**Background**

A town's electricity utility feeds a housing district from the end of a 10 kV line. It needs a two-transformer kiosk substation there, so that a fault on one side does not leave the district dark. The maker is a sheet-steel and transformer works. It builds 60 a year, makes no moulds or dedicated press dies, and sends two fitters to site.

**Goals**

- Two transformers of 400 kVA, 10/0.4 kV, 50 Hz.
- For each: two feeders of 100 A, two of 160 A, one of 250 A, and a timed 16 A street-lighting circuit.
- After a failure, the healthy side passes up to 250 kVA to the other within its own rating.
- Staff see the isolating gap before work, and cannot reach the high-voltage fuses until these are earthed.
- A transformer can be exchanged with the roof in place.

**Constraints**

- Plot 6.0 x 3.5 m with doors shut; height at most 2.6 m.
- Transport loads at most 2.5 m wide, filled and wired at the works. Site crane: 3.5 t a lift.
- Strip foundation with steel edging over a gravel pit. All cables rise from below: single-core 70 mm² at 10 kV, four-core up to 185 mm² at 400 V.
- Stocked fuse links: IEC 60282-1, 12 kV, 292 mm between caps.
- Fault level: 16 kA for 1 s and 41 kA peak at 10 kV; 20 kA and 50 kA peak at 400 V. Impulse level 75 kV.
- Hand force on any high-voltage lever at most 250 N.
- Air round a fully loaded transformer at most 20 K above outside air.
- IP33 above ground with doors shut. With the low-voltage doors open, no 12 mm test finger reaches live metal.
- Snow 1.5 kPa, wind 800 Pa. Unattended beside a street, so nothing may be undone from outside.

The designer's answer:

**What the lorry and the crane decide**

The brief sets these currents and loads:
- 400 kVA is 23.1 A at 10 kV and 577 A at 400 V, which the program rounds up to 578.
- I allow 6.4 kW of loss per transformer.
- A 50 kA peak between bars 100 mm apart pushes with 2e-7 x 50 000² / 0.1 = 5 kN/m.

1. **Two like kiosks, not one house.** One house for both transformers would be about 4 x 3 m, too wide for a 2.5 m load, and over 6 t on a 3.5 t crane. Each kiosk is 2000 x 3000 mm at the walls and travels fitted out; its doors go on last, on site.

2. **Low-voltage board, transformer and high-voltage cell in line.** Both boards at one end would need 858 mm for the high-voltage gear and 1760 mm for the panel, 2618 mm in all. That breaks the 2.5 m limit. In line, short bars join the transformer to either side.

3. **An aisle of 1250 mm.** The second kiosk's cell door opens into it, and the open leaf stands about 900 mm out. A 1000 mm aisle would leave 50 mm to the opposite sole. This one leaves 300 mm.

**A body that is also frame and earth**

4. **Welded mild steel.** A 100 mm channel base, posts, folded skins and a 140 mm header carry the roof. The roof slopes 16.5 degrees, which keeps the ridge at 2.31 m. Its 1.5 mm sheets rest on purlins 520 mm from the ridge. Snow bends a strip to 0.0015 x 520² / 8 / 0.375 = 135 MPa.

5. **Four lifting eyes, 20 mm S355.** A front eye would take 10.4 kN from a 60 degree sling at the 2.7 t I allow for a kiosk, and about 12 kN at the 3.1 t it comes to. With no help from the gable, its 36 x 20 mm foot would then see about 385 MPa, more than the 345 at which S355 this thick yields. The eye is therefore welded to the gable as well, and plumb slings and a proof lift have to come first.

6. **Doors lie over the frame** on welded hinges, and each pair shuts under one padlocked swing bar. Pins and locks are welded from inside. The transformer doorway is 1380 mm wide and the finned tank 902 mm. On the outer side the middle post unbolts, and the transformer rolls out on tracks.

**Getting 6.4 kW out of a closed bay**

7. **A sealed oil tank with hollow fins.** A smooth tank this size has about 3 m² of wall. Forty-two fins 240 mm deep give 42 x 2 x 0.24 x 0.96 = 19 m². They also breathe: 4% swell of 350 litres is 14 litres, or 1.4 mm on each fin's gap. At 0.075% a kelvin that lasts for 53 K above the 30 °C of sealing; the oil test has to show that no expansion vessel is needed.

8. **Turns.** 29 low-voltage turns against 725 give 25:1 at 8.0 V a turn. Copper carries about 3 A/mm².

9. **One fan per bay.** 1000 m³/h carries about 335 W/K, so 6.4 kW alone means 19 K. The walls should bring that to about 16 K. Slots of 2.4 mm behind the louvres stop the 2.5 mm probe.

**Switching 10 kV by hand**

10. **Open knife blades, thrown by a spring.** A sealed switch would hide its contacts. Blades moved by hand would take a second over their 40 degrees and burn. Here the lever only charges a spring. The shaft runs free for 110 degrees, then strikes the sleeve that carries the blade cranks. The spring's torque peaks near 39 Nm, so the hand needs about 39 / 0.072 x 0.080 / 0.300 = 145 N.

11. **Copper of 40 x 6 mm before the fuses.** 16 kA gives 67 A/mm² for one second, and 101 across a bolt hole. Poles stand 250 mm apart. The outermost live tongues keep 124 mm to the side screens.

12. **Earth both ends of each fuse.** Earthing one end would leave the fitter's hand beside an unearthed clip. Two shafts on one lever do both. A bar driven by the blades' sleeve blocks them until the blades are open, a key from the locked-off incomer frees the lever, and a rocker then frees the fuse screen.

**Sharing load across the aisle**

13. **Busbars in a steel duct, not cables.** At 250 A each, two 185 mm² cables would be needed, with sixteen core ends to make on site. Four aluminium bars of 60 x 6 mm carry 400 A at 1.1 A/mm². A tie breaker stands at each end. A sliding collar takes 15 mm either way along the bridge, and the second wall's opening 10 mm up, down, fore and aft, because foundations are never exact.

14. **The same bar for the buses.** 577 A is 1.6 A/mm². Held every 790 mm, a bus sees 5000 x 0.79² / 8 = 390 Nm in a fault, or 108 MPa edgewise; hence 6101-T6. The taps' welds soften that temper, so the bus must still be worked out there before release. Clear polycarbonate covers close the live parts while switches and dials stay in reach.

**Making 60 a year without dies**

- Skins, leaves, screens: laser-cut and folded. Roof sheets: laser-cut and left flat. Louvred leaves go on the turret punch.
- Base, header, beams, tracks: sawn sections, drilled and tapped.
- Shafts and pins: turned bar. Cranks and levers: laser-cut plate, then drilled, with the dogs milled.
- Bars and leads: mostly flat bar, bent at an inside radius of at least one thickness. Copper-to-aluminium laps are tinned, or brushed and greased against tinned copper.
- Cores stacked, windings wound, fin walls corrugated. The bronze fuse clips are the exception: a multi-slide forms them with small tools of their own.
- Laminate plates: routed. Clear covers: bent hot over a form. Bushing porcelains: turned green, glazed, fired and ground.
- Bought: breakers, fuses, arresters, post insulators, instruments, fan, tap changer, oil fittings, locks, hinges, seals.

**Order of assembly**

1. Weld base, floors, posts, skins, header, partitions and roof; add mounts and hinge pins; paint.
2. Stack the core, fit the coils, close the yoke, braze the leads, fit lid and bushings.
3. Dry, lower into the tank, weld the lid, fill under vacuum, roll in and pin to the tracks.
4. Build the high-voltage switch on the bench, earthing shafts first. Slide it in through the cell door; add bars, fuses, screens and levers.
5. Fit breakers, buses, instruments, wiring and guards.
6. On site, set and earth both kiosks, bolt the duct between them, slide the bars in from the first kiosk and close the covers.
7. Bolt in the removable middle posts, hang the doors and connect the fans.

**Check against the brief**

- Ratings and feeders: met on current; the oil's temperature and the closed board's at full load are to be tested. The incomer is set to 570 A, but holds up to 1.05 times that, 598 A, at its reference temperature.
- 250 kVA transfer: met; 400 A is 277 kVA. The healthy side keeps 400 - 250 = 150 kVA for its own feeders.
- Plot and height: met; 5.39 x 3.14 m over the latches, 2.31 m high.
- Load width: met; 2.11 m without the doors.
- Filled and wired at the works: missed for the fans and door bonds, which are connected when the doors are hung.
- Crane: to be weighed, as a kiosk of about 3.1 t makes 3.3 t with its lifting frame and slings; the lifting eyes lack margin on a slanting sling, so they need 1 below and are then to be tested. My allowance was 2.7 t, so the body is heavier than planned.
- Visible gap, earthing before fuse access: met by the screen's slots and the interlocks.
- Transformer exchange: met; 902 mm through a 1380 mm doorway, and 1568 mm over the studs under a lintel at 1811 mm.
- Foundation and fuse links: met; a 100 mm steel sole to weld to the edging, and clips at 292 + 33 = 325 mm.
- Cables: the glands suit 26 and 53 mm across; the utility has yet to confirm those diameters.
- No moulds or dies: missed at the fuse clips until 7 below is done.
- Two fitters on site: to be tried on the first pair.
- Fault levels and 75 kV impulse: to be tested. The given 70 mm² cable would see 229 A/mm² in a full second of 16 kA, so the line's protection has to clear sooner. At a usual 4% impedance, both transformers in parallel would feed 2 x 577 / 0.04 = 29 kA into a 400 V fault. Only padlocks on the ties prevent that now; the key interlock in 8 below has to be added before release.
- Lever force: to be tested; estimates are 145 N for the switch and 210 N for earthing.
- Air rise: to be tested; about 16 K. Without the fan it may reach 37 K, so an oil thermometer trips the incomer at 95 °C.
- IP33 and finger test: to be tested. The floor grille opens into the pit.
- Snow and wind: to be tested.
- Nothing undone from outside: met for doors, walls and bridge; missed at the two outer M12 earth bosses of each kiosk, where the site's earth loop is bolted on.

Open until 2 to 4 below are done and the utility has agreed to what remains:
- A blown fuse does not open the switch.
- The cable stays live up to the open blades and must be earthed at its far end.
- The bridge leaves only 1385 mm beneath it, so the aisle is entered from the rear.

**To do next**

The model that follows has none of these changes yet; all of them hold up its release.

1. Lift each kiosk from a frame with plumb slings: an eye's foot then sees 12 000 x 0.87 / 720 = 14.5 MPa. Frame and slings may weigh 0.2 t together: 3.1 + 0.2 = 3.3 t on the hook.
2. Let a phase monitor trip the incomer when a fuse blows, before motors overheat; its supply must survive the loss of any phase.
3. Give the cable's terminal bars voltage indicators, and ball studs for a portable earth.
4. Hinge the second kiosk's cell door at its front edge, as the open leaf now bars the way out to the rear; check its swing against the bay door.
5. Weld the site's earth loop to the base instead of bolting it to bosses.
6. Hang the doors at the works: 2.14 m wide over the latches. Weigh the first kiosk with them: if it passes 3.5 - 0.2 = 3.3 t, the doors stay off until it stands on site, which the utility would have to allow.
7. Buy the fuse clips ready-made, for 45 mm caps.
8. Let one of the two tie breakers close only with a second key, which either incomer gives up when it is locked off; the tie keeps that key until it is open again.

design.py (build123d, millimetres) builds the pieces and their assembly, and ends with product, the parts list, where each made piece names the folder of its shop programs. Its other words: bodies: what moves as one, the first standing still; joins: how the copies of a body hold; joints: a tree, each at 0 in the pose drawn; stops: copies that meet at the end of a range; loops: pins that close a linkage; springs: their two ends; order: each copy with the way it comes from, and how far; show: about six seconds of the product at work; yearly: how many are made in a year; spec: the ratings, loads, sizes and flows of such a product; tools: tool points with their payload; harnesses: wires and cables with their ends, holds and runs, cut to length; fills: oil, gas, sand, potting or vacuum in a vessel, not drawn. Part 1 of 7:

FILE: design.py
"""Two-transformer dead-end kiosk substation, 2 x 400 kVA, 10 / 0.4 kV, cable in and cable out.

Two like kiosks stand side by side, linked by a busbar bridge. From front to back each holds an LV board,
a sealed oil transformer and an HV cell with load-break switch (the HV switch), fuses and earthing switch.
The hand only charges the HV switch's spring, which throws the blades either way. The earthing switch earths both ends of the fuses,
and a bar that moves with the blades locks it until they are open.
"""
import math
from collections import namedtuple

from build123d import *


# Kiosk: x from its middle, y from its front wall
WIDTH, LENGTH, AISLE = 2000, 3000, 1250
HALF = WIDTH / 2
KIOSK_X = (WIDTH + AISLE) / 2
WALL, SKIN, PLATE = 1.5, 2, 3
FLANGE_W, FLANGE_T = 100, 8  # flat bar of sole and cornice, astride the wall line
BASE_H, BASE_W, BASE_T = 100, 46, 5
HEAD_H, HEAD_W, HEAD_T = 140, 60, 4
POST_H, POST_D = 1700, 60
CORNER_W, SKIN_RIM, PIER_W, SILL_H = 100, 25, 170, 40
SILL = (SILL_H, 40, 4)
FLOOR = FLANGE_T + BASE_H + PLATE
LINTEL = FLOOR + POST_H
CORNICE = LINTEL + HEAD_H + FLANGE_T
INNER = HALF - POST_D
BAY_Y, BAY_W = 1060, 1380  # transformer doorway
ENTRY_W = 830  # doorway of the HV cell
BAY_FRONT, BAY_BACK = BAY_Y - BAY_W / 2, BAY_Y + BAY_W / 2
LV_WALL, HV_WALL = 360, BAY_BACK + PIER_W  # faces of the partitions
ENTRY_Y, ENTRY_BACK = HV_WALL + ENTRY_W / 2, HV_WALL + ENTRY_W
FLOOR_SEAM = 1860
SILL_LINE = 26  # screws and stays in sills and lintels, from the wall's face
GRILLE_SLOT, GRILLE_PITCH, GRILLE_SLOTS = (8, 240), (20, 270), (50, 2)  # in the floor under the tank
MULLION_D, MULLION_LAP = 40, 25
BARRIER_X, BARRIER_Z, BARRIER, BARRIER_L, BARRIER_R = 944, 1200, (30, 60), BAY_W - 10, 4
BRACKET_T, BRACKET_H = 4, 45
GLAND_PLATE_W, GLAND_PLATE_T, GLAND_PLATE_LAP, GLAND_NECK = 110, 6, 15, 10
GLANDS = {18: (32, 36, 30), 26: (40, 45, 36), 31: (50, 55, 42), 40: (63, 68, 46), 53: (63, 75, 48)}  # cable: thread x 1.5 (EN 62444), flats, height
BOSS_D, BOSS_H = 30, 25  # earthing bosses

# Roof
PITCH, EAVES_Z, EAVES_OUT, VERGE_OUT = 16.5, 2000, 50, 40
RISE = math.tan(math.radians(PITCH))
RIDGE_Z = EAVES_Z + (HALF + EAVES_OUT) * RISE
SLOPE = (HALF + EAVES_OUT) / math.cos(math.radians(PITCH))
PURLIN, PURLIN_AT, RIDGE_W = 40, 520, 60
EYE_X, EYE_Z, EYE_D, EYE_HOLE, EYE_NECK, EYE_T = 960, 2075, 56, 32, 36, 20  # for a four-leg sling at 60 degrees
EYE_SLOT = (EYE_NECK + 3, EYE_T + 0.6)  # in the roof sheet, shut by the weld

# Doors: trays that lie on the frame
DOOR_LOW, DOOR_TOP, ENTRY_LOW = 40, 1830, 125
DOOR_OUT, DOOR_RIM = 20, 17
WIDE_LEAF, VENT_LEAF = 880, 680
GABLE_GAP, BAY_GAP = 110, 70  # between the leaves of a pair
WIDE_SWING, VENT_SWING = 110, 90
VENT_Z = (445, 1530)
LOUVRE_L, LOUVRE_W, LOUVRE_H, LOUVRE_PITCH, LOUVRES = 190, 22, 10, 28, 11
SEAL_W, SEAL_IN = 14, 4
FRAME_TUBE, FRAME_BEND, FRAME_H, STILE_IN, RAIL_IN = 30, 90, 1490, 110, 45  # the leaf's frame; from its free and its hinged edge
HINGE_Z, HINGE_D, HINGE_OFF, KNUCKLE, PINTLE_D, PINTLE_H = (330, 1560), 16, 10, 60, 10, 30  # axis to frame and to leaf
VENT_SCREEN_W, VENT_SCREEN_Z, VENT_SCREEN_D, VENT_SCREEN_T = 480, (245, 1745), 20, 1.5
VENT_SLOT, VENT_SLOT_PITCH, VENT_SLOTS = (2.4, 150), (6, 156), (48, 2)  # IP3X, with twice the louvres' free area
STAY_FOOT = 200  # from the hinge line: 400 N on the open leaf's edge pull the stay with 2.8 kN
GUIDE_W, GUIDE_D, GUIDE_H, GUIDE_SLOT, GUIDE_NOTCH = 410, 66, 30, 360, 12
STAY_D, STAY_HOLE, STAY_R, STAY_Z, GUIDE_Z = 16, 16.5, 24, 25, 51  # heights over the sill
LATCH_Z, LATCH_L, LATCH_W, LATCH_PIVOT = 1045, 200, 50, 78
LATCH_GRIP, LATCH_R = 35, 12  # long enough to lie across the die
PAD_D, PAD_H, RAMP_L, RAMP_T, RAMP_TOE, LATCH_PIN = 30, 10, 35, 6, 12, (10, 18)
BOND_AT, BOND_Z, BOND_DROP, BOND_BARE = 130, 1300, 240, 2  # the earth bond on the leaf: from the hinge line, its height, under its other end, its bare end
CATCH_T, CATCH_W, CATCH_DROP, CATCH_LIP = 6, 62, 50, (6, 26, 14)  # the lip: its root over the bar's middle, its rise and its flare
CATCH_NECK, LATCH_PADLOCK = 25, (17, -11)  # the shackle goes through catch and bar, and closes under them
HASP_H, HASP_OUT, HASP_T = 55, 56, 4
LOCK_IN, LOCK_CAM, KEEPER_IN, KEEPER_OUT, KEEPER_T, KEEPER_NOSE, KEEPER_RAMP = 73, 45, 10, 14, 12, 12, (16, 30)
FAN_NOSE, FAN_FLANGE, FAN_D, FAN_DEPTH, FAN_SCREWS, FAN_BOX = 290, 340, 260, 100, ((-158, 0), (158, 0)), (-125, 125)
FAN_SLOTS, FAN_SLOT, FAN_SKEW = 8, 24, 40  # of its louvre
LINK_T, SHOULDER, PIN_HOLE = 5, 6, 10.2  # links on shoulder screws and rivets
ROD_T, ROD_SHOULDER = 8, 9  # latch bars and switch rods

# Bridge
BRIDGE_Y, BRIDGE_D, BRIDGE_LOW, BRIDGE_H = 160, 140, 1385, 445
BRIDGE_Z = BRIDGE_LOW + BRIDGE_H / 2
BRIDGE_LIP, BRIDGE_END_T, BRIDGE_SPACER_T = 25, 6, 14
BRIDGE_GAP, BRIDGE_FLOAT = 15, 10  # the second kiosk may stand that far off either way: along the bridge, and in height or fore and aft
COLLAR_L, COLLAR_T, COLLAR_R, COLLAR_SEAL = 45, 3, 4, (12, 3)  # slides in the duct
BRIDGE_BARS = (1450, 1550, 1650, 1750)  # L1, L2, L3, PEN
BARS_Z = sum(BRIDGE_BARS) / len(BRIDGE_BARS)
BRIDGE_WINDOW, FLOAT_WINDOW, BRIDGE_SUPPORT = (32, 390), (88, 396), (124, 400)
BRIDGE_BOLTS = [(y, z) for y in (-30, 30) for z in (-100, 100)]  # about the middle of the bars
BRIDGE_STUD, STUD_ROOM = (27, 0), (38, 56)  # of the earth bond on each end
BRIDGE_DRAINS, BRIDGE_DRAIN = (-500, 500), 2.4

# Transformer, 400 kVA Yyn0, 7.97 V a turn at 1.68 T: x and y from its middle
GAUGE, ROLLER_D, ROLLER_W, ROLLER_BORE, ROLLER_CHAMFER, AXLE_D = 660, 125, 40, 20.5, 2, 20
TRACK = (60, 40, 6)
AXLE_Z = FLOOR + TRACK[2] + ROLLER_D / 2
FORK_W, FORK_T, FORK_L, SKID_Z = 76, 6, 160, 250  # the forks straddle the tracks with 2 a side
AXLE_L, AXLE_HOLE, SKID_L = FORK_W + 12, AXLE_D + 0.2, GAUGE + 80
HOLD_DOWN_X, HOLD_DOWN_Z, HOLD_DOWN_HOLE = 60, 25, 14  # a bolt in each fork pins it to the track: from the axle, over the floor
TANK_L, TANK_W, TANK_H, TANK_FLOOR_T, TANK_END_T = 1080, 420, 980, 6, 4
FIN_T, FIN_W, FIN_D, FIN_H, FIN_PITCH, FINS = 1.2, 8.4, 240, 960, 50, 21  # 19 m2 of fins for 6.4 kW
RIM_W, RIM_T, LID_LAP, LID_T = 60, 8, 50, 10
TANK_Z = SKID_Z + BASE_W + TANK_FLOOR_T
LID_Z = TANK_Z + TANK_H + RIM_T
LID_TOP = LID_Z + LID_T
PACKETS = ((170, 58), (150, 98), (120, 134), (80, 160))  # width and stack of the core's steps
YOKE_H, CORE_T = PACKETS[0][0], PACKETS[-1][1]
LIMB_PITCH, COIL_H, BOARD_T = 340, 410, 40
LIMBS = (-LIMB_PITCH, 0, LIMB_PITCH)
WINDOW_H = COIL_H + 2 * BOARD_T
CORE_PAD, CORE_LAP = (2 * LIMB_PITCH, 100, 15), 10
WINDOW_Z = TANK_Z + CORE_PAD[2] + YOKE_H
COIL_Z = WINDOW_Z + BOARD_T
COIL_TOP, YOKE_Z = COIL_Z + COIL_H, WINDOW_Z + WINDOW_H
COIL_FORMER, LV_COIL, COIL_BARRIER, HV_COIL = (184, 189.6), (190, 238), (252, 259.9), (260, 320)
DUCT_STICKS, STICK_W, OIL_GROOVES, OIL_GROOVE = 8, 16, (-113, -47, 47, 113), (20, 12)
WINDING_DUCT, TAIL_RISE = 4, 31  # the tails cross 28 over the HV windings
BOARD_W, NOSE_W, TAIL_NOTCH = 256, 16, (50, 26, 8)
LV_TURNS, LV_STRIP, LV_STRANDS, LV_AMPS = 29, (12.5, 4), 4, 578
HV_TURNS, TAP_TURNS, HV_WIRE, HV_AMPS = 725, 36, 3.15, 23.1
TURN_VOLTS = 400 / math.sqrt(3) / LV_TURNS
CLAMP, CLAMP_L, HANGER_T, LAMINATION = (120, 50, 5), 1000, 6, 0.3
YOKE_BOLT_X, TIE_X, TIE_Y, TIE_HEAD, TIE_THREAD = 465, LIMB_PITCH / 2, 108, (22, 8), 40
LINER = (840, CLAMP[0], 2)  # between each clamp and the core
CLAMP_GAP = CORE_T + 2 * LINER[2]
SPACER, UPPER_SPACER_L = (14, 22), CLAMP_GAP - 2 * HANGER_T
TANK_PIN, TANK_PIN_X = (25, 80), 260
CORE_EARTH_X = (40, 110)  # the strap's ends, on yoke and clamp
LEAD_W, LEAD_T, TAIL_Y, TAIL_H = 40, 6, 107, 100
LV_ROW, HV_ROW = -155, 150  # y of the bushings
NEUTRAL_Y, NEUTRAL_JOGGLE = LV_ROW + 2 * LEAD_T, (80, 55)  # the joggle's bends, under the lead's top
LV_HOLE, HV_HOLE, HV_CIRCLE = 45, 74, 123  # tank holes 1/630 and 24/250
GASKET_T, HV_SEAT_T, HV_RING_D = 4, 12, 150  # the gaskets are squeezed by a quarter
SEAT_T, CAP_H, CAP_RELIEF, CAP_CHAMFER, COLLAR_H, FLAG_H = 3, 18, 3, 3, 8, 45
LV_STEM_D, HV_STEM_D, LV_COLLAR_D, HV_COLLAR_D, LV_CAP, HV_CAP = 20, 12, 40, 22, 46, 36
STEM_CORD, STEM_GLAND = 4, 5.6  # the O-ring, and the chamfer in which the cap squeezes it
LV_BUSH_D, LV_BUSH_H, LV_RING_H, LV_SPIGOT, HV_SPIGOT = 70, 66, 30, 41, 69
BORE_PLAY, CUSHION_T, GASKET_LIP, HV_KEY = 1.5, 2, (4, 2.5), 16  # fired bores, a side; the lip that keeps a gasket in; over the flats of the HV stem's collar
HV_BUSH_H, HV_BUSH_TAIL, HV_FOOT_D, HV_FOOT_H, HV_RING_T = 210, 103, 106, 20, 8
HV_FOOT_Z = LID_TOP + HV_SEAT_T + SEAT_T
LV_STEM_Z, HV_STEM_Z = LID_Z - LV_RING_H, HV_FOOT_Z - HV_BUSH_TAIL
LV_TERMINAL = LID_TOP + SEAT_T + LV_BUSH_H + CAP_H
HV_TERMINAL = HV_FOOT_Z + HV_BUSH_H + CAP_H
TAP_X, TAP_DROP, TAP_BODY, TAP_STEP, TAP_SEAL = 380, 70, (830, 50, 60), 30, 34
TAP_LEADS, TAP_LEAD_Y, TAPPINGS = (-385, 45, 385), 142, 5
OIL_GAUGE, THERMOMETER, RELIEF = (-490, 150), (-490, -150), (420, -140)
THERMOMETER_H, CONTACT_BOX, CONTACT_BOX_X = 75, (26, 40, 40), 26
LUG_X, DRAIN_Z, DRAIN_BOSS_D, OIL_LITRES = 500, 45, 36, 350  # full to the lid

# Knife contacts: x across, y up, z out of the panel
TONGUE_W, TONGUE_T, TONGUE_X, PIVOT_H = 40, 6, 24, 65
BLADE_T, BLADE_TIP, TONGUE_LEAD, DISC_SPRING = 3, 45, 1.5, (23, 2)
NECK_END = TONGUE_W / 2 + TONGUE_T
HORN_AT, HORN_W, HORN_H, HORN_GAP = 21, 13, PIVOT_H + 50, 8
PINCH_AT, PINCH_THREAD, PINCH_D, PINCH_HOLE, PINCH_SPRING = 36, (6, 5), 8, 8.2, (18, 2)  # the contact screw, short of the jaw's middle

# HV cell: x toward the entry door, y up, z out of the partition; angles from upright, outward
HV_PITCH = 250
HV_POLES = (-HV_PITCH, 0, HV_PITCH)
HV_BAR_W, HV_BAR_T, LINK_SLOT, LINK_SLACK = TONGUE_W, TONGUE_T, 24, 6
WALL_RAIL, WALL_RAIL_T, WALL_RAIL_Y, RAIL_LINE, BRAID_X = 50, 6, (560, 1490), 30, 620
SCREEN_X, SCREEN_RIM, SCREEN_BOLT_X, SCREEN_BOLTS, SCREEN_SCREWS = 429, 34, 412, 1200, (620, 1440)
FRAME_W, FRAME_T, FRAME_LOW, EDGE_THREAD = 60, 12, 520, (9, 13)
FRAME_X = SCREEN_X - SKIN - FRAME_W / 2
BEAM, BEAM_L = (80, 40, 6), 2 * FRAME_X + 40
HINGE_Y, JAW_Y, CLIP_Y, WALL_BUSH_Y = 700, 1040, 1160, 1720
FUSE_BODY, FUSE_D, FUSE_CAP_D, FUSE_CAP_L = 292, 53, 45, 33  # IEC 60282-1 type I, e = 292
TOP_CLIP_Y = CLIP_Y + FUSE_BODY + FUSE_CAP_L
CLIP_T, CLIP_W, CLIP_PINCH, CLIP_RIVET, CLIP_HOLE, FUSE_H = 0.8, 32.6, 0.2, 8, 8.2, 40
CLIP_FREE = 6  # degrees by which each leg is bent further than it sits: 19 N on the cap
CHUTE_AT, CHUTE_L, CHUTE_H, CHUTE_FOOT, CHUTE_CHEEK, CHUTE_FLOOR = 48, 55, PIVOT_H + 130, 20, 16, 8
INSULATOR_H, INSULATOR_STUD, INSERT_H = 130, 14, 28
FRAME_Z = WALL_RAIL + FRAME_T
BEAM_Z = FRAME_Z + BEAM[1]
LIVE_Z = BEAM_Z + INSULATOR_H
CONTACT_Z = LIVE_Z + HV_BAR_T
SHAFT_D, JOURNAL_D, JOURNAL_PLAY, BEARING, BEARING_H, BEARING_BOLTS = 25, 20, 0.08, (25, 80, 45), 25, 56
BEARING_X, OIL_HOLE = FRAME_X + (FRAME_W - BEARING[0]) / 2, 3
SHAFT_Z, MAIN_SHAFT_Y, LOW_SHAFT_Y, EARTH_SHAFT_Y = FRAME_Z + BEARING_H, 820, CLIP_Y, 1400  # an earthing shaft for each end of the fuses
TWIN_Y, TWIN_CENTRES = (LOW_SHAFT_Y + EARTH_SHAFT_Y) / 2, EARTH_SHAFT_Y - LOW_SHAFT_Y
BEARING_BOLT_Y = (MAIN_SHAFT_Y - BEARING_BOLTS / 2, MAIN_SHAFT_Y + BEARING_BOLTS / 2, LOW_SHAFT_Y + BEARING_BOLTS / 2, EARTH_SHAFT_Y - BEARING_BOLTS / 2)
CRANK_R, CRANK_T, CRANK_X, ARM_T, THROW, LINK_AT = 80, 15, 431, 10, 80, 150
ROD_X, ROD_W = CRANK_X + CRANK_T, 30
POLE_CRANK, MAIN_CRANK, DOG_CRANK, EARTH_CRANK, TOGGLE_CRANK = -40, 95, 81, 230, 87  # switch shut, earthing open
LOW_CRANK = 180 - EARTH_CRANK
LEVER_THROW, TOGGLE_THROW, TOGGLE_R = 120, 190, 55  # of the main lever and of the spring's crank, whose dead centre is at 90
FREE_RUN = TOGGLE_THROW - THROW  # of the main shaft, before it strikes the sleeve
SLEEVE_D, SLEEVE_WALL, STOP_HUB, STOP_BORE = 34, 4, 48, 25.25
SLEEVE_END = FRAME_X - FRAME_W / 2 - CRANK_T - 1
EARTH_ARM, LOW_ARM, EARTH_REACH, EARTH_TIP, EARTH_X = 180, -10, 190, 33, 50  # the blades lie behind the fuses and swing out, one to each side of them
LOW_TONGUE, LOW_TONGUE_W = (85, 30), 36  # on the jaw: its tip over the clip, and its middle over the bar
ANCHOR_Y, SPRING_X, SPRING_PIN_D, SPRING_D, SPRING_WIRE = 1100, 470, 16, 42, 6
SPRING_COILS, SPRING_FREE, HOOK_GROOVE, PIN_END = 28, 240, (7, 2), 18  # 650 N shut, 1150 N at dead centre, 540 N open
HUB_D, COTTER_D, COTTER_L = 44, 6, 40
DOG_R, DOG_FLOOR, DOG_PIN = 72, 6.8, 10  # shorter than the lever's crank, it turns 148 degrees; heights from the crank's inner face
DOG_PLAY = (-30, 80)  # of the main shaft, behind and ahead of the hand
LOST_MOTION = (DOG_PLAY[1] - DOG_PLAY[0]) / 2  # to either side
BUFFER_AT, BUFFER_D, BUFFER_T, STOP_HORN = 50, 60, 15, (66, 20)  # 95 Shore A: two stop a throw within 13 degrees of the sleeve
FLAG_R, FLAG_AT, FLAG_FOOT, FLAG_ARM, FLAG_X = 100, 45, 62, (25, 8, 10), SCREEN_X - SKIN - 1  # the arm: width, thickness, bend; its outer face
CAM_D, CAM_FLATS, CAM_H, CAM_AT, CAM_PIN, CAM_PLAY = 56, 30, 6, 35, 45, 1.5  # on the earthing cranks; angles from the arm
KEY_T, KEY_STEM, KEY_KNEE, KEY_CHEEK, KEY_HEAD, KEY_POINTER = 5, 22, (45, 40), 20, 88, 66  # the interlock bar
KEY_EARLY, KEY_OVERRUN, KEY_FLARE = 3, 22, (3, 55)  # its keyhole: before and past the ends of the travel; the lead-in of its slot
FLAG_SLOT, FLAG_OVERRUN, FLAG_MARK = 11.5, 16, (4, 20)  # in the drive screen; degrees past either end
LEVER_Z, MAIN_LEVER_Y, EARTH_LEVER_Y, LEVER_L, DISC_R, STOP_R = 760, 1130, 1300, 300, 95, 50
MAIN_LEVER, EARTH_LEVER, LEVER_BORE, LEVER_SPRING = 110, -5, 16.2, (31.5, 2)
PLUNGER_R, PLUNGER_AT, PLUNGER_LIFT, PLUNGER_D, PLUNGER_NECK, PLUNGER_H = 65, 65, 6, 10, 16, 40
PADLOCK_R, MAIN_PADLOCK, EARTH_PADLOCK, SHACKLE_SLOT = 80, 60, 20, 26  # the shackle comes back through a slot beside the disc
STAND_X, STAND_Z, STAND_W, STAND_D, STAND_T, SCREEN_H = ROD_X - ARM_T, 780, 240, 40, 4, 1680
STAND_BACK, STAND_FRONT, POST_TIE = STAND_Z - STAND_W / 2, STAND_Z + STAND_W / 2, (40, POST_H - SCREEN_H, SKIN, 2 * INNER + 40)
HOOD_H, VIEW_SLOT, VIEW_PITCH = 80, (10, 180), (30, 210)  # the hood lies 128 over the fuse bars
SHELF_Y, SHELF_T, SHELF_R, SHELF_AIR, SHELF_TAB, SHELF_TABS = 1130, 6, 4, 10, (6, 60), (200, 560)  # its top; air round each bar
FRONT_LOW, HOOK_PITCH, HOOK_SLOT, CABLE_SCREWS = SHELF_Y + 5, 400, 8, (250, 1000)
FRONT_W, FRONT_RIM, SCREEN_LIFT = 812, 20, 20  # the screen that lifts off: 3 kg of aluminium, which passes the mullion on end
HOOK_NECK, HOOK_NOSE, HOOK_PLAY = 30, (16, 14), 0.5
HANDLE_D, HANDLE_R, HANDLE_BOW, HANDLE_OUT, HANDLE_FOOT = 14, 28, 440, 50, 80
ROCKER, ROCKER_T, ROCKER_W, FORK_JAW, FINGER_L, FINGER_W = (EARTH_LEVER_Y + 85, 875), 8, 34, 12, 55, 14
WEIGHT_R, WEIGHT_AT, WEIGHT_D = 140, -25, 80  # the rocker's bob
TERMINAL_Y, TERMINAL_Z, TERMINAL_DROP, HV_CRUTCH_Y = 590, 625, 70, FLOOR + 85
ARRESTER_Z, ARRESTER_H, ARRESTER_STUD, ARRESTER_STAND_T = 530, 200, 16, 12
WALL_BUSH_L, WALL_BUSH_D, WALL_HOLE, WALL_PLATE_T, WALL_FLANGE_T, WALL_BOLTS = 400, 86, 96, 10, 10, 140
WALL_WAIST, WALL_COLLAR, ARRESTER_LEG_X = 70, (108, 30), HV_PITCH + 70
CELL_STUD = (ARRESTER_LEG_X - ARRESTER_STAND_T / 2, FLOOR + 50, ARRESTER_Z)  # the stand is the cell's earth bar
BRAID_STUD = (-BRAID_X, WALL_RAIL_Y[1], WALL_RAIL)

# LV board: x across, y up, z out of the partition
LV_PITCH, BAR_W, BAR_T, BAR_R, BAR_HOLE, BAR_END = 100, 60, 6, 9, 13.5, 20
LV_POLES = (-LV_PITCH, 0, LV_PITCH)
LV_WAYS = (*LV_POLES, 2 * LV_PITCH)
INCOMER_X, TIE_SWITCH_X = -300, 640  # the tie stands on the side of the bridge
PANEL_W, PANEL_LOW, PANEL_TOP, PANEL_Z = 1760, 200, 1338, 40
PANEL_CORNER, PANEL_COLLARS = 4, {5: 2.2, 6: 2.5, 8: 3}  # of its windows; thread: height of its collar
MAIN_Y, MAIN_BASE, MAIN_CASE, MAIN_NOSE, MAIN_SPAN = 1200, (280, 270, 20), (210, 184, 103), (120, 110, 10), 230  # the 630 A breakers
MAIN_BOLTS, MAIN_SCREWS = [(x, y) for x in (-122, 122) for y in (-60, 60)], ((-85, 0), (85, 0))
MAIN_HANDLE, MAIN_BARREL = (75, 14, 36), 22
MAIN_LOW, MAIN_TOP = MAIN_Y - MAIN_SPAN / 2, MAIN_Y + MAIN_SPAN / 2
REAR_Z, BUS_Z = PANEL_Z + MAIN_BASE[2], 117  # backs of the upright bars and of the buses
FINGER_GAP = 11  # no gap round live metal passes a finger of 12
COVER_HALF, INCOMER_COVER_TOP, TIE_COVER_TOP, COVER_FOOT = 147, 1460, 1803, (1740, 60, 32)  # the foot: its height, length and reach
COVER_FOOT_X = TIE_SWITCH_X - COVER_HALF - COVER_FOOT[2] + 10
LINK_PALM, BRAID_BOW, BRIDGE_LINK, LV_LINK_BOW, LV_LINK_SLOT = 45, 36, 212, 80, 16
BUS_Y, PEN_Y, JOGGLE = (940, 840, 740), 355, 45
BUS_PLANE = LV_WALL - BUS_Z - BAR_T / 2
PEN_BOLTS = (-700, 700)
CLEAT_X, CLEAT_W, CLEAT_L, CLEAT_BOLTS, CLEAT_CAP_T, CLEAT_SEAT = (-790, 0, 790), 30, 340, 310, 20, BAR_W + 0.5
CLEAT_SCREW_L, CLEAT_WASHER, GUARD_T, GUARD_Y = 120, (18, 1.6), 3, (632, 1018)
TAPS_NOTCH, NEUTRAL_NOTCH, METERING_NOTCH, LIGHTING_NOTCH = (270, 36), (70, 14), (22, 19), (42, 16)  # in the guard's returns: width, and height over the panel
BUS_L = CLEAT_X[-1] - CLEAT_X[0] + CLEAT_W
CT_Z, CT, CT_POST_X, CT_POST_H = 33, (86, 45, 70), 18, 6  # on the inlets, which come out after two bolts
INLET_BACK = 100  # bolt of the transformer's link, behind the partition
INLET_Y, INLET_X = LV_TERMINAL - BAR_T / 2, INCOMER_X + LV_PITCH / 2
CT_LANE, TRIP_Y, LEAD_Z = INLET_Y + 44, 1165, 71  # where the wires leave the incomer's cover
INLET_SCREWS, SLOT_PLATE_T, BAR_SLOT, BAR_SLOT_R = (-225, 225), 10, (BAR_W + 6, BAR_T + 2), 3
FEEDER_X, FEEDER_Y, FEEDER_AMPS = (90, 200, 310, 420, 530), 560, (100, 100, 160, 160, 250)
BREAKER, BREAKER_PITCH, DROPPER_W, DROPPER_IN, TOGGLE_SWING = (105, 165, 70), 35, 25, 18, 30
BREAKER_SCREWS, EAR_T = ((-17.5, -50), (17.5, 50)), 10
LV_CABLE_Y, CABLE_MOUTH, CABLE_IN, CRUTCH_Y = 290, 22, 20, FLOOR + 70
FEEDER_CABLES, LIGHTING_CABLE, HV_CABLE = {100: (50, 31), 160: (95, 40), 250: (185, 53)}, (10, 18), (70, 26)  # mm2, and across
PEN_CLAMP, TAP_CLAMP, TAP_BORES = (32, 20, 34), (30, 10, 15), (0, 12)  # along the bar, over it and beyond its edge; heights of the bores
METER_AT, METER, METER_SCREWS, METER_PITCH, METER_MOUTH = (380, 1195), (170, 220, 75), ((0, -120), (0, 120)), 11, 30
METERING_RAIL, LIGHTING_RAIL, DIN_L, DIN_H, DIN_SCREWS = (130, 1160), (-325, 510), 290, 7.5, (-125, 125)
MODULE_W, MODULE_H, MODULE_MOUTH, POLE_W = 54, 90, 14, 18
LIGHTING_X, CONTACTOR_X, CLOCK_X, LV_ARRESTER_X, EARTH_TAP_X = -210, -264, -318, -440, -380
FUSES_X, AUXILIARY_X, STRIP_X, STRIP_PITCH, STRIP_WAYS, STRIP_H, HEATER_X, HEATER_W = 15, 69, 150, 8, 13, 60, 248, 44
LAMP_AT, LAMP_L, LAMP_D = (230, 1500), 350, 32
METERING_LANE, LIGHTING_LANE, LOW_LANE, HIGH_LANE, OVER_LANE = -35, -150, 1030, 1280, 615  # of the wire bundles
BAY_ENTRY, GROMMET = (METERING_LANE, 1700), (9, 14, 20)  # the leads of fan and thermometer pass the partition
FAN_TIES, THERMOMETER_TIES = (60, 220, 380, 540, 700, 860), (-130, -265, -400, -535)
TIE_BRIDGE, TIE_SLOT = 8, (4, 10)
PANEL_TIES = {  # place, and whether the bundle runs upright
    **{f"bus {k + 1}": (METERING_LANE, y + 20, True) for k, y in enumerate(BUS_Y)},
    **{f"drop {k + 1}": (LIGHTING_LANE, y - 90, True) for k, y in enumerate(BUS_Y)},
    "riser 1": (METERING_LANE, 1090, True), "riser 2": (METERING_LANE, 1165, True), "top": (METERING_LANE, HIGH_LANE + 35, True),
    **{f"low {k + 1}": (x, LOW_LANE, False) for k, x in enumerate((75, 180, 280))},
    **{f"high {k + 1}": (x, HIGH_LANE, False) for k, x in enumerate((5, 75, 175))},
    **{f"side {k + 1}": (LIGHTING_LANE, y, True) for k, y in enumerate((560, 470))},
    **{f"over {k + 1}": (x, OVER_LANE, False) for k, x in enumerate((-195, -285, -375))},
}
DIALS_Y, DIALS_X, DIALS_W, DIALS_H, DIALS_Z = 1580, (-135, -45, 45, 135), 360, 130, 108
DIAL_DEPTH, DIAL_STUD_X, DIAL_FORKS, DIAL_LANE, DIAL_ENTRY, DIAL_TIE = 50, 18, (0, 90, 160), 25, (20, 36), (-85, 1525)
TICK = (0.8, 0.3)  # width and depth, on all scales
TAPPING_CORE = 4  # for screws 4.8 in 2 mm steel

# ISO 4017 and ISO 4032: across flats, head, nut
HEXAGON = {6: (10, 4, 5.2), 8: (13, 5.3, 6.8), 10: (16, 6.4, 8.4), 12: (18, 7.5, 10.8), 20: (30, 12.5, 18), 30: (46, 18.7, 25.6)}
SPRING_BOLTS = {"Bar bolt": (12, 35, 29, 3), "Terminal bolt": (12, 25, 29, 3), "Earth bolt": (8, 20, 18, 2), "Support bolt": (6, 20, 14, 1.5)}  # thread, length, conical washer DIN 6796
LEAD_IN = {12: 1.2, 20: 1.8}  # chamfers at the start of threads
CLEAR = {5: 5.5, 6: 6.6, 8: 9, 10: 11, 12: 13.5, 16: 18.5, 20: 21, 30: 31}

X, Y, Z = Vector(1, 0, 0), Vector(0, 1, 0), Vector(0, 0, 1)
SIDES = (-1, 1)
ON = (Align.CENTER, Align.CENTER, Align.MIN)
UNDER = (Align.CENTER, Align.CENTER, Align.MAX)
ABOVE = (Align.CENTER, Align.MIN)


def polar(radius, angle, about=(0, 0)):
    return (about[0] + radius * math.cos(math.radians(angle)), about[1] + radius * math.sin(math.radians(angle)))


def heading(start, end):
    return math.degrees(math.atan2(end[1] - start[1], end[0] - start[0]))


def corner_angle(first, second, opposite):
    """Between two sides of a triangle."""
    return math.degrees(math.acos((first ** 2 + second ** 2 - opposite ** 2) / (2 * first * second)))


def spaced(count, pitch, middle=0):
    return [middle + (k - (count - 1) / 2) * pitch for k in range(count)]


def rod_end(centre, radius, other_end, length):
    """The angle at which a rod from that place holds a crank."""
    return heading(centre, other_end) + corner_angle(math.dist(centre, other_end), radius, length)


def stay_foot(leaf, gap):
    """The stay's pivot, from the middle of a double door."""
    return gap / 2 + leaf + HINGE_OFF - STAY_FOOT


GABLE_STAYS = [s * stay_foot(WIDE_LEAF, GABLE_GAP) for s in SIDES]
BAY_STAYS = [BAY_Y + s * stay_foot(VENT_LEAF, BAY_GAP) for s in SIDES]
MAIN_SHAFT, LOW_SHAFT, EARTH_SHAFT = ((y, SHAFT_Z) for y in (MAIN_SHAFT_Y, LOW_SHAFT_Y, EARTH_SHAFT_Y))
MAIN_HUB, EARTH_HUB = (MAIN_LEVER_Y, LEVER_Z), (EARTH_LEVER_Y, LEVER_Z)
HANDLE_AT = (ROCKER[0] - SCREEN_LIFT, STAND_FRONT + FRONT_RIM + HANDLE_D / 2)
ROCKER_SWING = heading(ROCKER, HANDLE_AT) - 90  # until its fork lies level and lets the handle go
FINGER_AT = heading(ROCKER, EARTH_HUB) + corner_angle(math.dist(ROCKER, EARTH_HUB), FINGER_L, DISC_R + FINGER_W / 2 + 1)
CRANK_PIN, BLADE_PIN = polar(CRANK_R, POLE_CRANK, MAIN_SHAFT), (HINGE_Y + LINK_AT, CONTACT_Z + PIVOT_H)
MAIN_ROD = (polar(DOG_R, DOG_CRANK, MAIN_SHAFT), polar(CRANK_R, MAIN_CRANK, MAIN_HUB))
EARTH_ROD = (polar(CRANK_R, EARTH_CRANK, EARTH_SHAFT), polar(CRANK_R, EARTH_CRANK, EARTH_HUB))
FLAG_PIN, FLAG_OPEN = (polar(FLAG_R, FLAG_AT + turn, MAIN_SHAFT) for turn in (0, THROW))
BUFFER = (MAIN_SHAFT_Y + BUFFER_AT, FRAME_Z - FRAME_T / 2)
LUG_Y = TERMINAL_Y + HV_BAR_T / 2 - TERMINAL_DROP + BAR_END
LV_CABLES = [*[(x, FEEDER_CABLES[amps][1]) for x, amps in zip(FEEDER_X, FEEDER_AMPS)], (CONTACTOR_X, LIGHTING_CABLE[1])]
HV_CABLES = [(x, HV_CABLE[1]) for x in HV_POLES]
EARTH_TONGUE = polar(EARTH_REACH, EARTH_ARM - THROW, (EARTH_SHAFT_Y - TOP_CLIP_Y, SHAFT_Z - LIVE_Z))  # from the fuse bar's bolt
LV_LINK_RUN = (INCOMER_X, LV_WALL + INLET_BACK - BAY_Y - LV_ROW)


# Features that many pieces share

def strip(line, thick, radius=None):
    """The section of a folded strip about its middle line; the inside radius (or a list of them) is one thickness unless given."""
    radii = radius if isinstance(radius, list) else [radius or thick] * len(line)
    points = [Vector(p) for p in line]
    ways = [(b - a).normalized() for a, b in zip(points, points[1:])]
    edges, ends = [], []
    for side in SIDES:
        out = [Vector(-w.Y, w.X) * side * thick / 2 for w in ways]
        last = points[0] + out[0]
        ends.append((last, points[-1] + out[-1]))
        for k, corner in enumerate(points[1:-1]):
            back = (radii[k] + thick / 2) * math.tan(math.radians(ways[k].get_angle(ways[k + 1])) / 2)
            start, end = corner - ways[k] * back + out[k], corner + ways[k + 1] * back + out[k + 1]
            if (start - last).length > 1e-6:
                edges.append(Edge.make_line(last, start))
            edges.append(Edge.make_tangent_arc(start, ways[k], end))
            last = end
        edges.append(Edge.make_line(last, ends[-1][1]))
    return Face(Wire(edges + [Edge.make_line(a, b) for a, b in zip(*ends)]))


def fold(plane, line, thick, width, radius=None):
    """A folded strip whose section lies in the plane, half its width to each side."""
    extrude(plane * strip(line, thick, radius), amount=width / 2, both=True)


def tray(width, height, depth, thick):
    """A sheet with its face on z = 0 and four edges folded down."""
    for plane, across, along in ((Plane.XZ, width, height), (Plane.YZ, height, width)):
        edge = (across - thick) / 2
        fold(plane, [(-edge, -depth), (-edge, -thick / 2), (edge, -thick / 2), (edge, -depth)], thick, along - 4 * thick)


def drill(diameter, spots, axis=Z, depth=None):
    with Locations(*[Plane(Vector(spot), z_dir=axis) for spot in spots]):
        Hole(diameter / 2, depth)


def window(width, height, spots=((0, 0),), radius=2, plane=Plane.XY, reach=25):
    with BuildSketch(plane, mode=Mode.PRIVATE) as outline:
        with Locations(*spots):
            RectangleRounded(width, height, radius)
    extrude(outline.sketch, amount=reach, both=True, mode=Mode.SUBTRACT)


def tie_bridges(spots, upright, plane=Plane.XY):
    """Two slots at each spot, for a cable tie."""
    off = (TIE_BRIDGE + TIE_SLOT[0]) / 2
    window(*TIE_SLOT[::1 if upright else -1], [(x + s * off * upright, y + s * off * (not upright)) for x, y in spots for s in SIDES], 1, plane, 5)


def channel(plane, size, length):
    """A channel with its back on the plane's first axis and its flanges along the second."""
    back, flange, wall = size
    with BuildSketch(plane, mode=Mode.PRIVATE) as section:
        Rectangle(back, flange, align=ABOVE)
        with Locations((0, wall)):
            Rectangle(back - 2 * wall, flange, align=ABOVE, mode=Mode.SUBTRACT)
    extrude(section.sketch, amount=length / 2, both=True)


WEB_UPRIGHT = Plane((0, 0, 0), x_dir=-Z, z_dir=X)  # a channel along x, flanges toward +y
WEB_ON_TOP = Plane((0, 0, 0), x_dir=-Y, z_dir=X)  # flanges toward -z


def mitre(length):
    """Both ends of a member along x cut at 45 degrees, the length holding on y = 0."""
    for s in SIDES:
        split(bisect_by=Plane((s * length / 2, 0, 0), z_dir=(-s, -1, 0)))


def turned(*outline, mode=Mode.ADD):
    """A body of revolution about z from (radius, height) corners."""
    with BuildSketch(Plane.XZ, mode=Mode.PRIVATE) as half:
        Polygon(*outline, align=None)
    revolve(half.sketch, Axis.Z, mode=mode)


def sheds(core, rim, heights, root=16, tip=6):
    """Ribs with round tips about an insulator's core."""
    with BuildSketch(Plane.XZ, mode=Mode.PRIVATE) as ribs:
        for z in heights:
            reach = (rim - tip) / 2
            with BuildLine():
                Polyline((reach, z + tip / 2), (core / 2 - 1, z + root / 2), (core / 2 - 1, z - root / 2), (reach, z - tip / 2))
                ThreePointArc((reach, z - tip / 2), (rim / 2, z), (reach, z + tip / 2))
            make_face()
    revolve(ribs.sketch, Axis.Z)


def hexagon(flats, height):
    with BuildSketch(mode=Mode.PRIVATE) as outline:
        RegularPolygon(flats / 2, 6, major_radius=False)
    extrude(outline.sketch, amount=height)


def scale_ticks(plane, radius, length, count, start, sweep):
    """Engraves a scale about the plane's origin."""
    with BuildSketch(plane, mode=Mode.PRIVATE) as ticks:
        with PolarLocations(radius - length / 2, count, start, sweep, endpoint=True):
            Rectangle(length, TICK[0])
    extrude(ticks.sketch, amount=-TICK[1], mode=Mode.SUBTRACT)


def dial(plane, radius, count, start, sweep):
    """A scale with its pointer at zero."""
    scale_ticks(plane, radius, radius / 8, count, start, sweep)
    with BuildSketch(plane, mode=Mode.PRIVATE) as pointer:
        Circle(3)
        Rectangle(0.8 * radius, 1, rotation=start + sweep, align=(Align.MIN, Align.CENTER))
    extrude(pointer.sketch, amount=0.8)


def hollow_section(width, depth, wall, length):
    with BuildPart() as part:
        with BuildSketch():
            RectangleRounded(width, depth, 2 * wall)
            RectangleRounded(width - 2 * wall, depth - 2 * wall, wall, mode=Mode.SUBTRACT)
        extrude(amount=length)
    return part.part


def angle_section(leg, wall, length):
    """An angle along x with its heel on the axis and its legs toward +y and +z."""
    with BuildSketch(Plane.YZ, mode=Mode.PRIVATE) as section:
        Polygon((0, 0), (leg, 0), (leg, wall), (wall, wall), (wall, leg), (0, leg), align=None)
    extrude(section.sketch, amount=length / 2, both=True)


def ring(bore, outside, height):
    with BuildPart() as part:
        Cylinder(outside / 2, height, align=ON)
        Hole(bore / 2)
    return part.part


def bent_rod(diameter, radius, *line):
    with BuildPart() as part:
        with BuildLine() as path:
            FilletPolyline(*line, radius=radius)
        with BuildSketch(Plane(line[0], z_dir=Vector(line[1]) - Vector(line[0]))):
            Circle(diameter / 2)
        sweep(path=path.wire())
    return part.part


def flat_link(centres, width, thick):
    with BuildPart() as part:
        with BuildSketch():
            SlotCenterPoint((centres / 2, 0), (centres, 0), width)
        extrude(amount=thick / 2, both=True)
        drill(PIN_HOLE, [(0, 0), (centres, 0)])
    return part.part


# Base, frame and walls. Members of a wall lie along x, with y inward from the wall's face.

def flange_bar(length):
    with BuildPart() as part:
        Box(length + FLANGE_W, FLANGE_W, FLANGE_T, align=ON)
        mitre(length)
    return part.part


def make_side_flange():
    return flange_bar(LENGTH)


def make_end_flange():
    return flange_bar(WIDTH)


def ring_beam(size, length, mullion, stays=()):
    """Drilled and tapped through both flanges, so that it serves either side."""
    with BuildPart() as part:
        channel(WEB_UPRIGHT, size, length)
        mitre(length)
        drill(8, [(mullion, SILL_LINE)])
        if stays:
            drill(STAY_HOLE, [(x, SILL_LINE) for x in stays])
    return part.part


def make_side_channel():
    return ring_beam((BASE_H, BASE_W, BASE_T), LENGTH, BAY_Y - LENGTH / 2, [y - LENGTH / 2 for y in BAY_STAYS])


def make_end_channel():
    return ring_beam((BASE_H, BASE_W, BASE_T), WIDTH, 0, GABLE_STAYS)


def make_side_header():
    return ring_beam((HEAD_H, HEAD_W, HEAD_T), LENGTH, BAY_Y - LENGTH / 2)


def make_end_header():
    return ring_beam((HEAD_H, HEAD_W, HEAD_T), WIDTH, 0)


def make_cross_member():  # coped into the side channels
    with BuildPart() as part:
        channel(WEB_UPRIGHT, (BASE_H, BASE_W, BASE_T), WIDTH - 2 * BASE_T)
        with Locations(*[(s * HALF, 0, t * BASE_H / 2) for s in SIDES for t in SIDES]):
            Box(2 * BASE_W, 2 * BASE_W, 2 * BASE_T, mode=Mode.SUBTRACT)
    return part.part


def gland_row(cables):
    """Length and middle of the plate for cables that are given as (x, across)."""
    low, high = min(cables)[0], max(cables)[0]
    return high - low + GLAND_PLATE_W, (low + high) / 2


def end_floor(depth, cables, cable_y):
    length, middle = gland_row(cables)
    with BuildPart() as part:
        with BuildSketch():
            Rectangle(WIDTH, depth, align=ABOVE)
        extrude(amount=PLATE)
        drill(CLEAR[8], [(0, SILL_LINE)])
        drill(CLEAR[STAY_D], [(x, SILL_LINE) for x in GABLE_STAYS])
        window(length - 2 * GLAND_PLATE_LAP, GLAND_PLATE_W - 2 * GLAND_PLATE_LAP, [(middle, cable_y)], 10)
    return part.part


def make_lv_floor():
    return end_floor(LV_WALL, LV_CABLES, LV_CABLE_Y)


def make_hv_floor():
    return end_floor(LENGTH - FLOOR_SEAM, HV_CABLES, LENGTH - HV_WALL - TERMINAL_Z)


def make_bay_floor():
    with BuildPart() as part:
        with BuildSketch():
            with Locations((0, LV_WALL - BAY_Y)):
                Rectangle(WIDTH, FLOOR_SEAM - LV_WALL, align=ABOVE)
            with GridLocations(*GRILLE_PITCH, *GRILLE_SLOTS):  # lets air in from the foundation's vented pit, and spilt oil out
                Rectangle(*GRILLE_SLOT, mode=Mode.SUBTRACT)
        extrude(amount=PLATE)
        drill(CLEAR[8], [(s * (HALF - SILL_LINE), 0) for s in SIDES])
        drill(CLEAR[STAY_D], [(s * (HALF - SILL_LINE), y - BAY_Y) for s in SIDES for y in BAY_STAYS])
    return part.part


def gland_plate(cables):
    """Lies over the floor's opening, and is tapped for each cable's gland."""
    length, middle = gland_row(cables)
    with BuildPart() as part:
        with BuildSketch():
            with Locations((middle, 0)):
                RectangleRounded(length, GLAND_PLATE_W, 10)
        extrude(amount=GLAND_PLATE_T)
        for x, cable in cables:
            drill(GLANDS[cable][0], [(x, 0)])
    return part.part


def make_lv_gland_plate():
    return gland_plate(LV_CABLES)


def make_hv_gland_plate():
    return gland_plate(HV_CABLES)


def make_cable_gland(cable):  # as tightened on its cable
    size, flats, height = GLANDS[cable]
    with BuildPart() as part:
        turned((0, -GLAND_NECK), (size / 2, -GLAND_NECK), (size / 2, 0), (flats / 2 - 1, 0), (flats / 2 - 1, height - 5), (flats / 2 - 6, height), (0, height))
        hexagon(flats, 6)
        with BuildSketch(Plane.XY.offset(height / 2 - 4)):  # cap nut
            RegularPolygon(flats / 2, 6, major_radius=False)
        extrude(amount=12)
        Hole(cable / 2)
    return part.part


def make_track():
    with BuildPart() as part:
        channel(Plane.YZ, TRACK, 2 * INNER)
        drill(HOLD_DOWN_HOLE, [(x, 0, HOLD_DOWN_Z) for x in spaced(2, GAUGE + 2 * HOLD_DOWN_X)], Y)
    return part.part


def make_corner_post():
    return hollow_section(CORNER_W, POST_D, PLATE, POST_H)


def upright_channel(width, depth, thick, height=POST_H, radius=None):
    edge = (width - thick) / 2
    fold(Plane.XY, [(-edge, depth), (-edge, thick / 2), (edge, thick / 2), (edge, depth)], thick, height, radius)


def make_pier():
    with BuildPart() as part:
        upright_channel(PIER_W, POST_D, PLATE)
    return part.part


def jamb_skin(span, hand=1):
    """A wall panel whose edge on that hand is folded into a door's jamb."""
    edge, mid = hand * (span[1] - span[0] - PLATE) / 2, PLATE / 2
    with BuildPart() as part:
        fold(Plane.XY, [(-edge, SKIN_RIM), (-edge, mid), (edge, mid), (edge, POST_D - mid), (edge - hand * SKIN_RIM, POST_D - mid)], PLATE, POST_H)
    return part.part


FRONT_SKIN = (POST_D, BAY_FRONT)  # from and to, along the kiosk
REAR_SKIN = (ENTRY_BACK, LENGTH - POST_D)
BLIND_SKIN = (HV_WALL, LENGTH - POST_D)


def make_front_skin():
    return jamb_skin(FRONT_SKIN)


def make_rear_skin():
    return jamb_skin(REAR_SKIN)


def make_blind_skin():
    with BuildPart() as part:
        upright_channel(BLIND_SKIN[1] - BLIND_SKIN[0], SKIN_RIM, WALL, radius=SKIN)
    return part.part


BRIDGE_ON_SKIN = (BUS_PLANE - sum(FRONT_SKIN) / 2, BARS_Z - FLOOR - POST_H / 2)


def make_right_bridge_skin():  # the opening under the bridge
    x, z = BRIDGE_ON_SKIN
    with BuildPart() as part:
        add(jamb_skin(FRONT_SKIN))
        window(*BRIDGE_WINDOW, [(x, z)], 5, Plane.XZ)
        window(*STUD_ROOM, [(x + BRIDGE_STUD[0], z + BRIDGE_STUD[1])], 5, Plane.XZ)
        drill(CLEAR[6], [(x + u, 0, z + v) for u, v in BRIDGE_BOLTS], Y)
    return part.part


def make_left_bridge_skin():  # bars and bolts float in one opening, whose rim is clamped between the bridge's end and its support
    x, z = BRIDGE_ON_SKIN
    with BuildPart() as part:
        add(jamb_skin(FRONT_SKIN, -1))
        window(*FLOAT_WINDOW, [(-x, z)], 5, Plane.XZ)
    return part.part


def make_entry_sill():
    with BuildPart() as part:
        channel(WEB_UPRIGHT, SILL, ENTRY_W)
        drill(STAY_HOLE, [(STAY_FOOT - WIDE_LEAF / 2 - HINGE_OFF, SILL_LINE)])
    return part.part


def mullion(gap):
    """Bolted in, so that a transformer or a bus can pass."""
    with BuildPart() as part:
        tray(gap + 2 * MULLION_LAP, POST_H, MULLION_D, PLATE)
        drill(CLEAR[8], [(0, 0, -SILL_LINE)], Y)
    return part.part


def make_gable_mullion():
    return mullion(GABLE_GAP)


def make_bay_mullion():
    return mullion(BAY_GAP)


def make_aisle_mullion():  # welded in, as no transformer passes on this side
    with BuildPart() as part:
        upright_channel(BAY_GAP + 2 * MULLION_LAP, MULLION_D, PLATE)
    return part.part

def partition(thick):
    """From the floor to the roof, notched for purlins and ridge; y is the height over the ground."""
    shoulder, flat = RIDGE_Z - INNER * RISE, RIDGE_W + 15
    with BuildSketch(mode=Mode.PRIVATE) as outline:  # two butt-welded sheets as one
        Polygon((-INNER, FLOOR), (INNER, FLOOR), (INNER, shoulder), (flat, RIDGE_Z - flat * RISE),
                (-flat, RIDGE_Z - flat * RISE), (-INNER, shoulder), align=None)
        for s in SIDES:
            with Locations(Pos(0, RIDGE_Z) * Rot(Z=-s * PITCH) * Pos(s * PURLIN_AT, 0)):
                Rectangle(PURLIN + 1, 2 * PURLIN, mode=Mode.SUBTRACT)
    extrude(outline.sketch, amount=-thick)


def make_lv_partition():
    with BuildPart() as part:
        partition(SKIN)
        window(4 * LV_PITCH, 46, [(INLET_X, INLET_Y)], 5)  # one opening round all four bars
        drill(TAPPING_CORE, [*[(INLET_X + x, INLET_Y) for x in INLET_SCREWS], *[(s * COVER_FOOT_X, COVER_FOOT[0]) for s in SIDES]])
        drill(GROMMET[1], [BAY_ENTRY])
        tie_bridges([DIAL_TIE, *[(x, BAY_ENTRY[1]) for x in FAN_TIES + THERMOMETER_TIES]], False)
    return part.part


def make_hv_partition():
    with BuildPart() as part:
        partition(WALL)
        window(2 * HV_PITCH + WALL_BOLTS + 40, WALL_HOLE + 30, [(0, WALL_BUSH_Y)], 10)
    return part.part


def make_earth_boss():
    return ring(12, BOSS_D, BOSS_H)


def make_barrier_bracket():
    edge = (BARRIER[0] + 1 + BRACKET_T) / 2
    with BuildPart() as part:
        fold(Plane.XZ, [(-edge, BRACKET_H), (-edge, -BRACKET_T / 2), (edge, -BRACKET_T / 2), (edge, BRACKET_H)], BRACKET_T, 40)
    return part.part


def make_barrier():
    with BuildPart() as part:
        Box(BARRIER[0], BARRIER_L, BARRIER[1], align=ON)
        fillet(part.edges().filter_by(Axis.Y), BARRIER_R)
    return part.part


# Roof

def make_gable():
    shoulder = RIDGE_Z - HALF * RISE - CORNICE
    with BuildPart() as part:
        with BuildSketch(Plane.XZ):
            Polygon((-HALF, 0), (HALF, 0), (HALF, shoulder), (0, RIDGE_Z - CORNICE), (-HALF, shoulder), align=None)
        extrude(amount=-SKIN)
    return part.part


def make_eaves_rail():
    knee = (SKIN / 2, RIDGE_Z - (HALF - SKIN / 2) * RISE - CORNICE - SKIN / 2 / math.cos(math.radians(PITCH)))
    with BuildPart() as part:
        fold(Plane.YZ, [(SKIN / 2, 0), knee, polar(EAVES_OUT, 180 + PITCH, knee)], SKIN, LENGTH - 2 * SKIN)
    return part.part


def make_purlin():
    return hollow_section(PURLIN, PURLIN, SKIN, LENGTH - 2 * SKIN)


def make_ridge_strip():  # backs the ridge weld
    apex = (0, -PLATE / 2 / math.cos(math.radians(PITCH)))
    with BuildPart() as part:
        fold(Plane.XZ, [polar(RIDGE_W, 180 + PITCH, apex), apex, polar(RIDGE_W, -PITCH, apex)], PLATE, LENGTH - 2 * SKIN)
    return part.part


def make_roof_sheet():
    """x runs down the slope from the ridge."""
    with BuildPart() as part:
        Box(SLOPE, LENGTH + 2 * VERGE_OUT, WALL, align=(Align.MIN, Align.CENTER, Align.MIN))
        eyes = [(EYE_X / math.cos(math.radians(PITCH)), s * (LENGTH / 2 - SKIN - EYE_T / 2)) for s in SIDES]
        window(*EYE_SLOT, eyes, 0.3)
    return part.part


def lifting_lug(outside, hole, neck, height, thick):
    with BuildPart() as part:
        with BuildSketch(Plane.XZ):
            Rectangle(neck, height, align=ABOVE)
            with Locations((0, height)):
                Circle(outside / 2)
                Circle(hole / 2, mode=Mode.SUBTRACT)
        extrude(amount=thick / 2, both=True)
    return part.part


def make_lifting_eye():
    return lifting_lug(EYE_D, EYE_HOLE, EYE_NECK, EYE_Z - CORNICE, EYE_T)


# Doors. A leaf has its face on z = 0 and y upward.

def make_gable_leaf():
    with BuildPart() as part:
        tray(WIDE_LEAF, DOOR_TOP - DOOR_LOW, DOOR_RIM, SKIN)
    return part.part


def louvre_hood():
    with BuildPart(mode=Mode.PRIVATE) as hood:
        with BuildSketch(Plane.YZ):
            Polygon((-LOUVRE_W / 2, 0), (LOUVRE_W / 2, 0), (-LOUVRE_W / 2, LOUVRE_H), align=None)
        extrude(amount=LOUVRE_L / 2, both=True)
        for s in SIDES:
            split(bisect_by=Plane((s * LOUVRE_L / 2, 0, 0), z_dir=(-s, 0, -1)))
    return hood.part


def louvred_leaf(fields):
    hood = louvre_hood()
    rows = [y for z in fields for y in spaced(LOUVRES, LOUVRE_PITCH, z - (DOOR_LOW + DOOR_TOP) / 2)]
    with BuildPart() as part:
        tray(VENT_LEAF, DOOR_TOP - DOOR_LOW, DOOR_RIM, SKIN)
        with Locations(*[(0, y, 0) for y in rows]):
            add(hood)
        with Locations(*[(0, y, -SKIN) for y in rows]):
            add(hood, mode=Mode.SUBTRACT)
    return part.part


def make_vented_leaf():
    return louvred_leaf(VENT_Z)


def make_fan_leaf():
    with BuildPart() as part:
        add(louvred_leaf(VENT_Z[:1]))
        with Locations((0, VENT_Z[1] - (DOOR_LOW + DOOR_TOP) / 2)):
            Box(FAN_NOSE + 1, FAN_NOSE + 1, 2 * SKIN, mode=Mode.SUBTRACT)
    return part.part
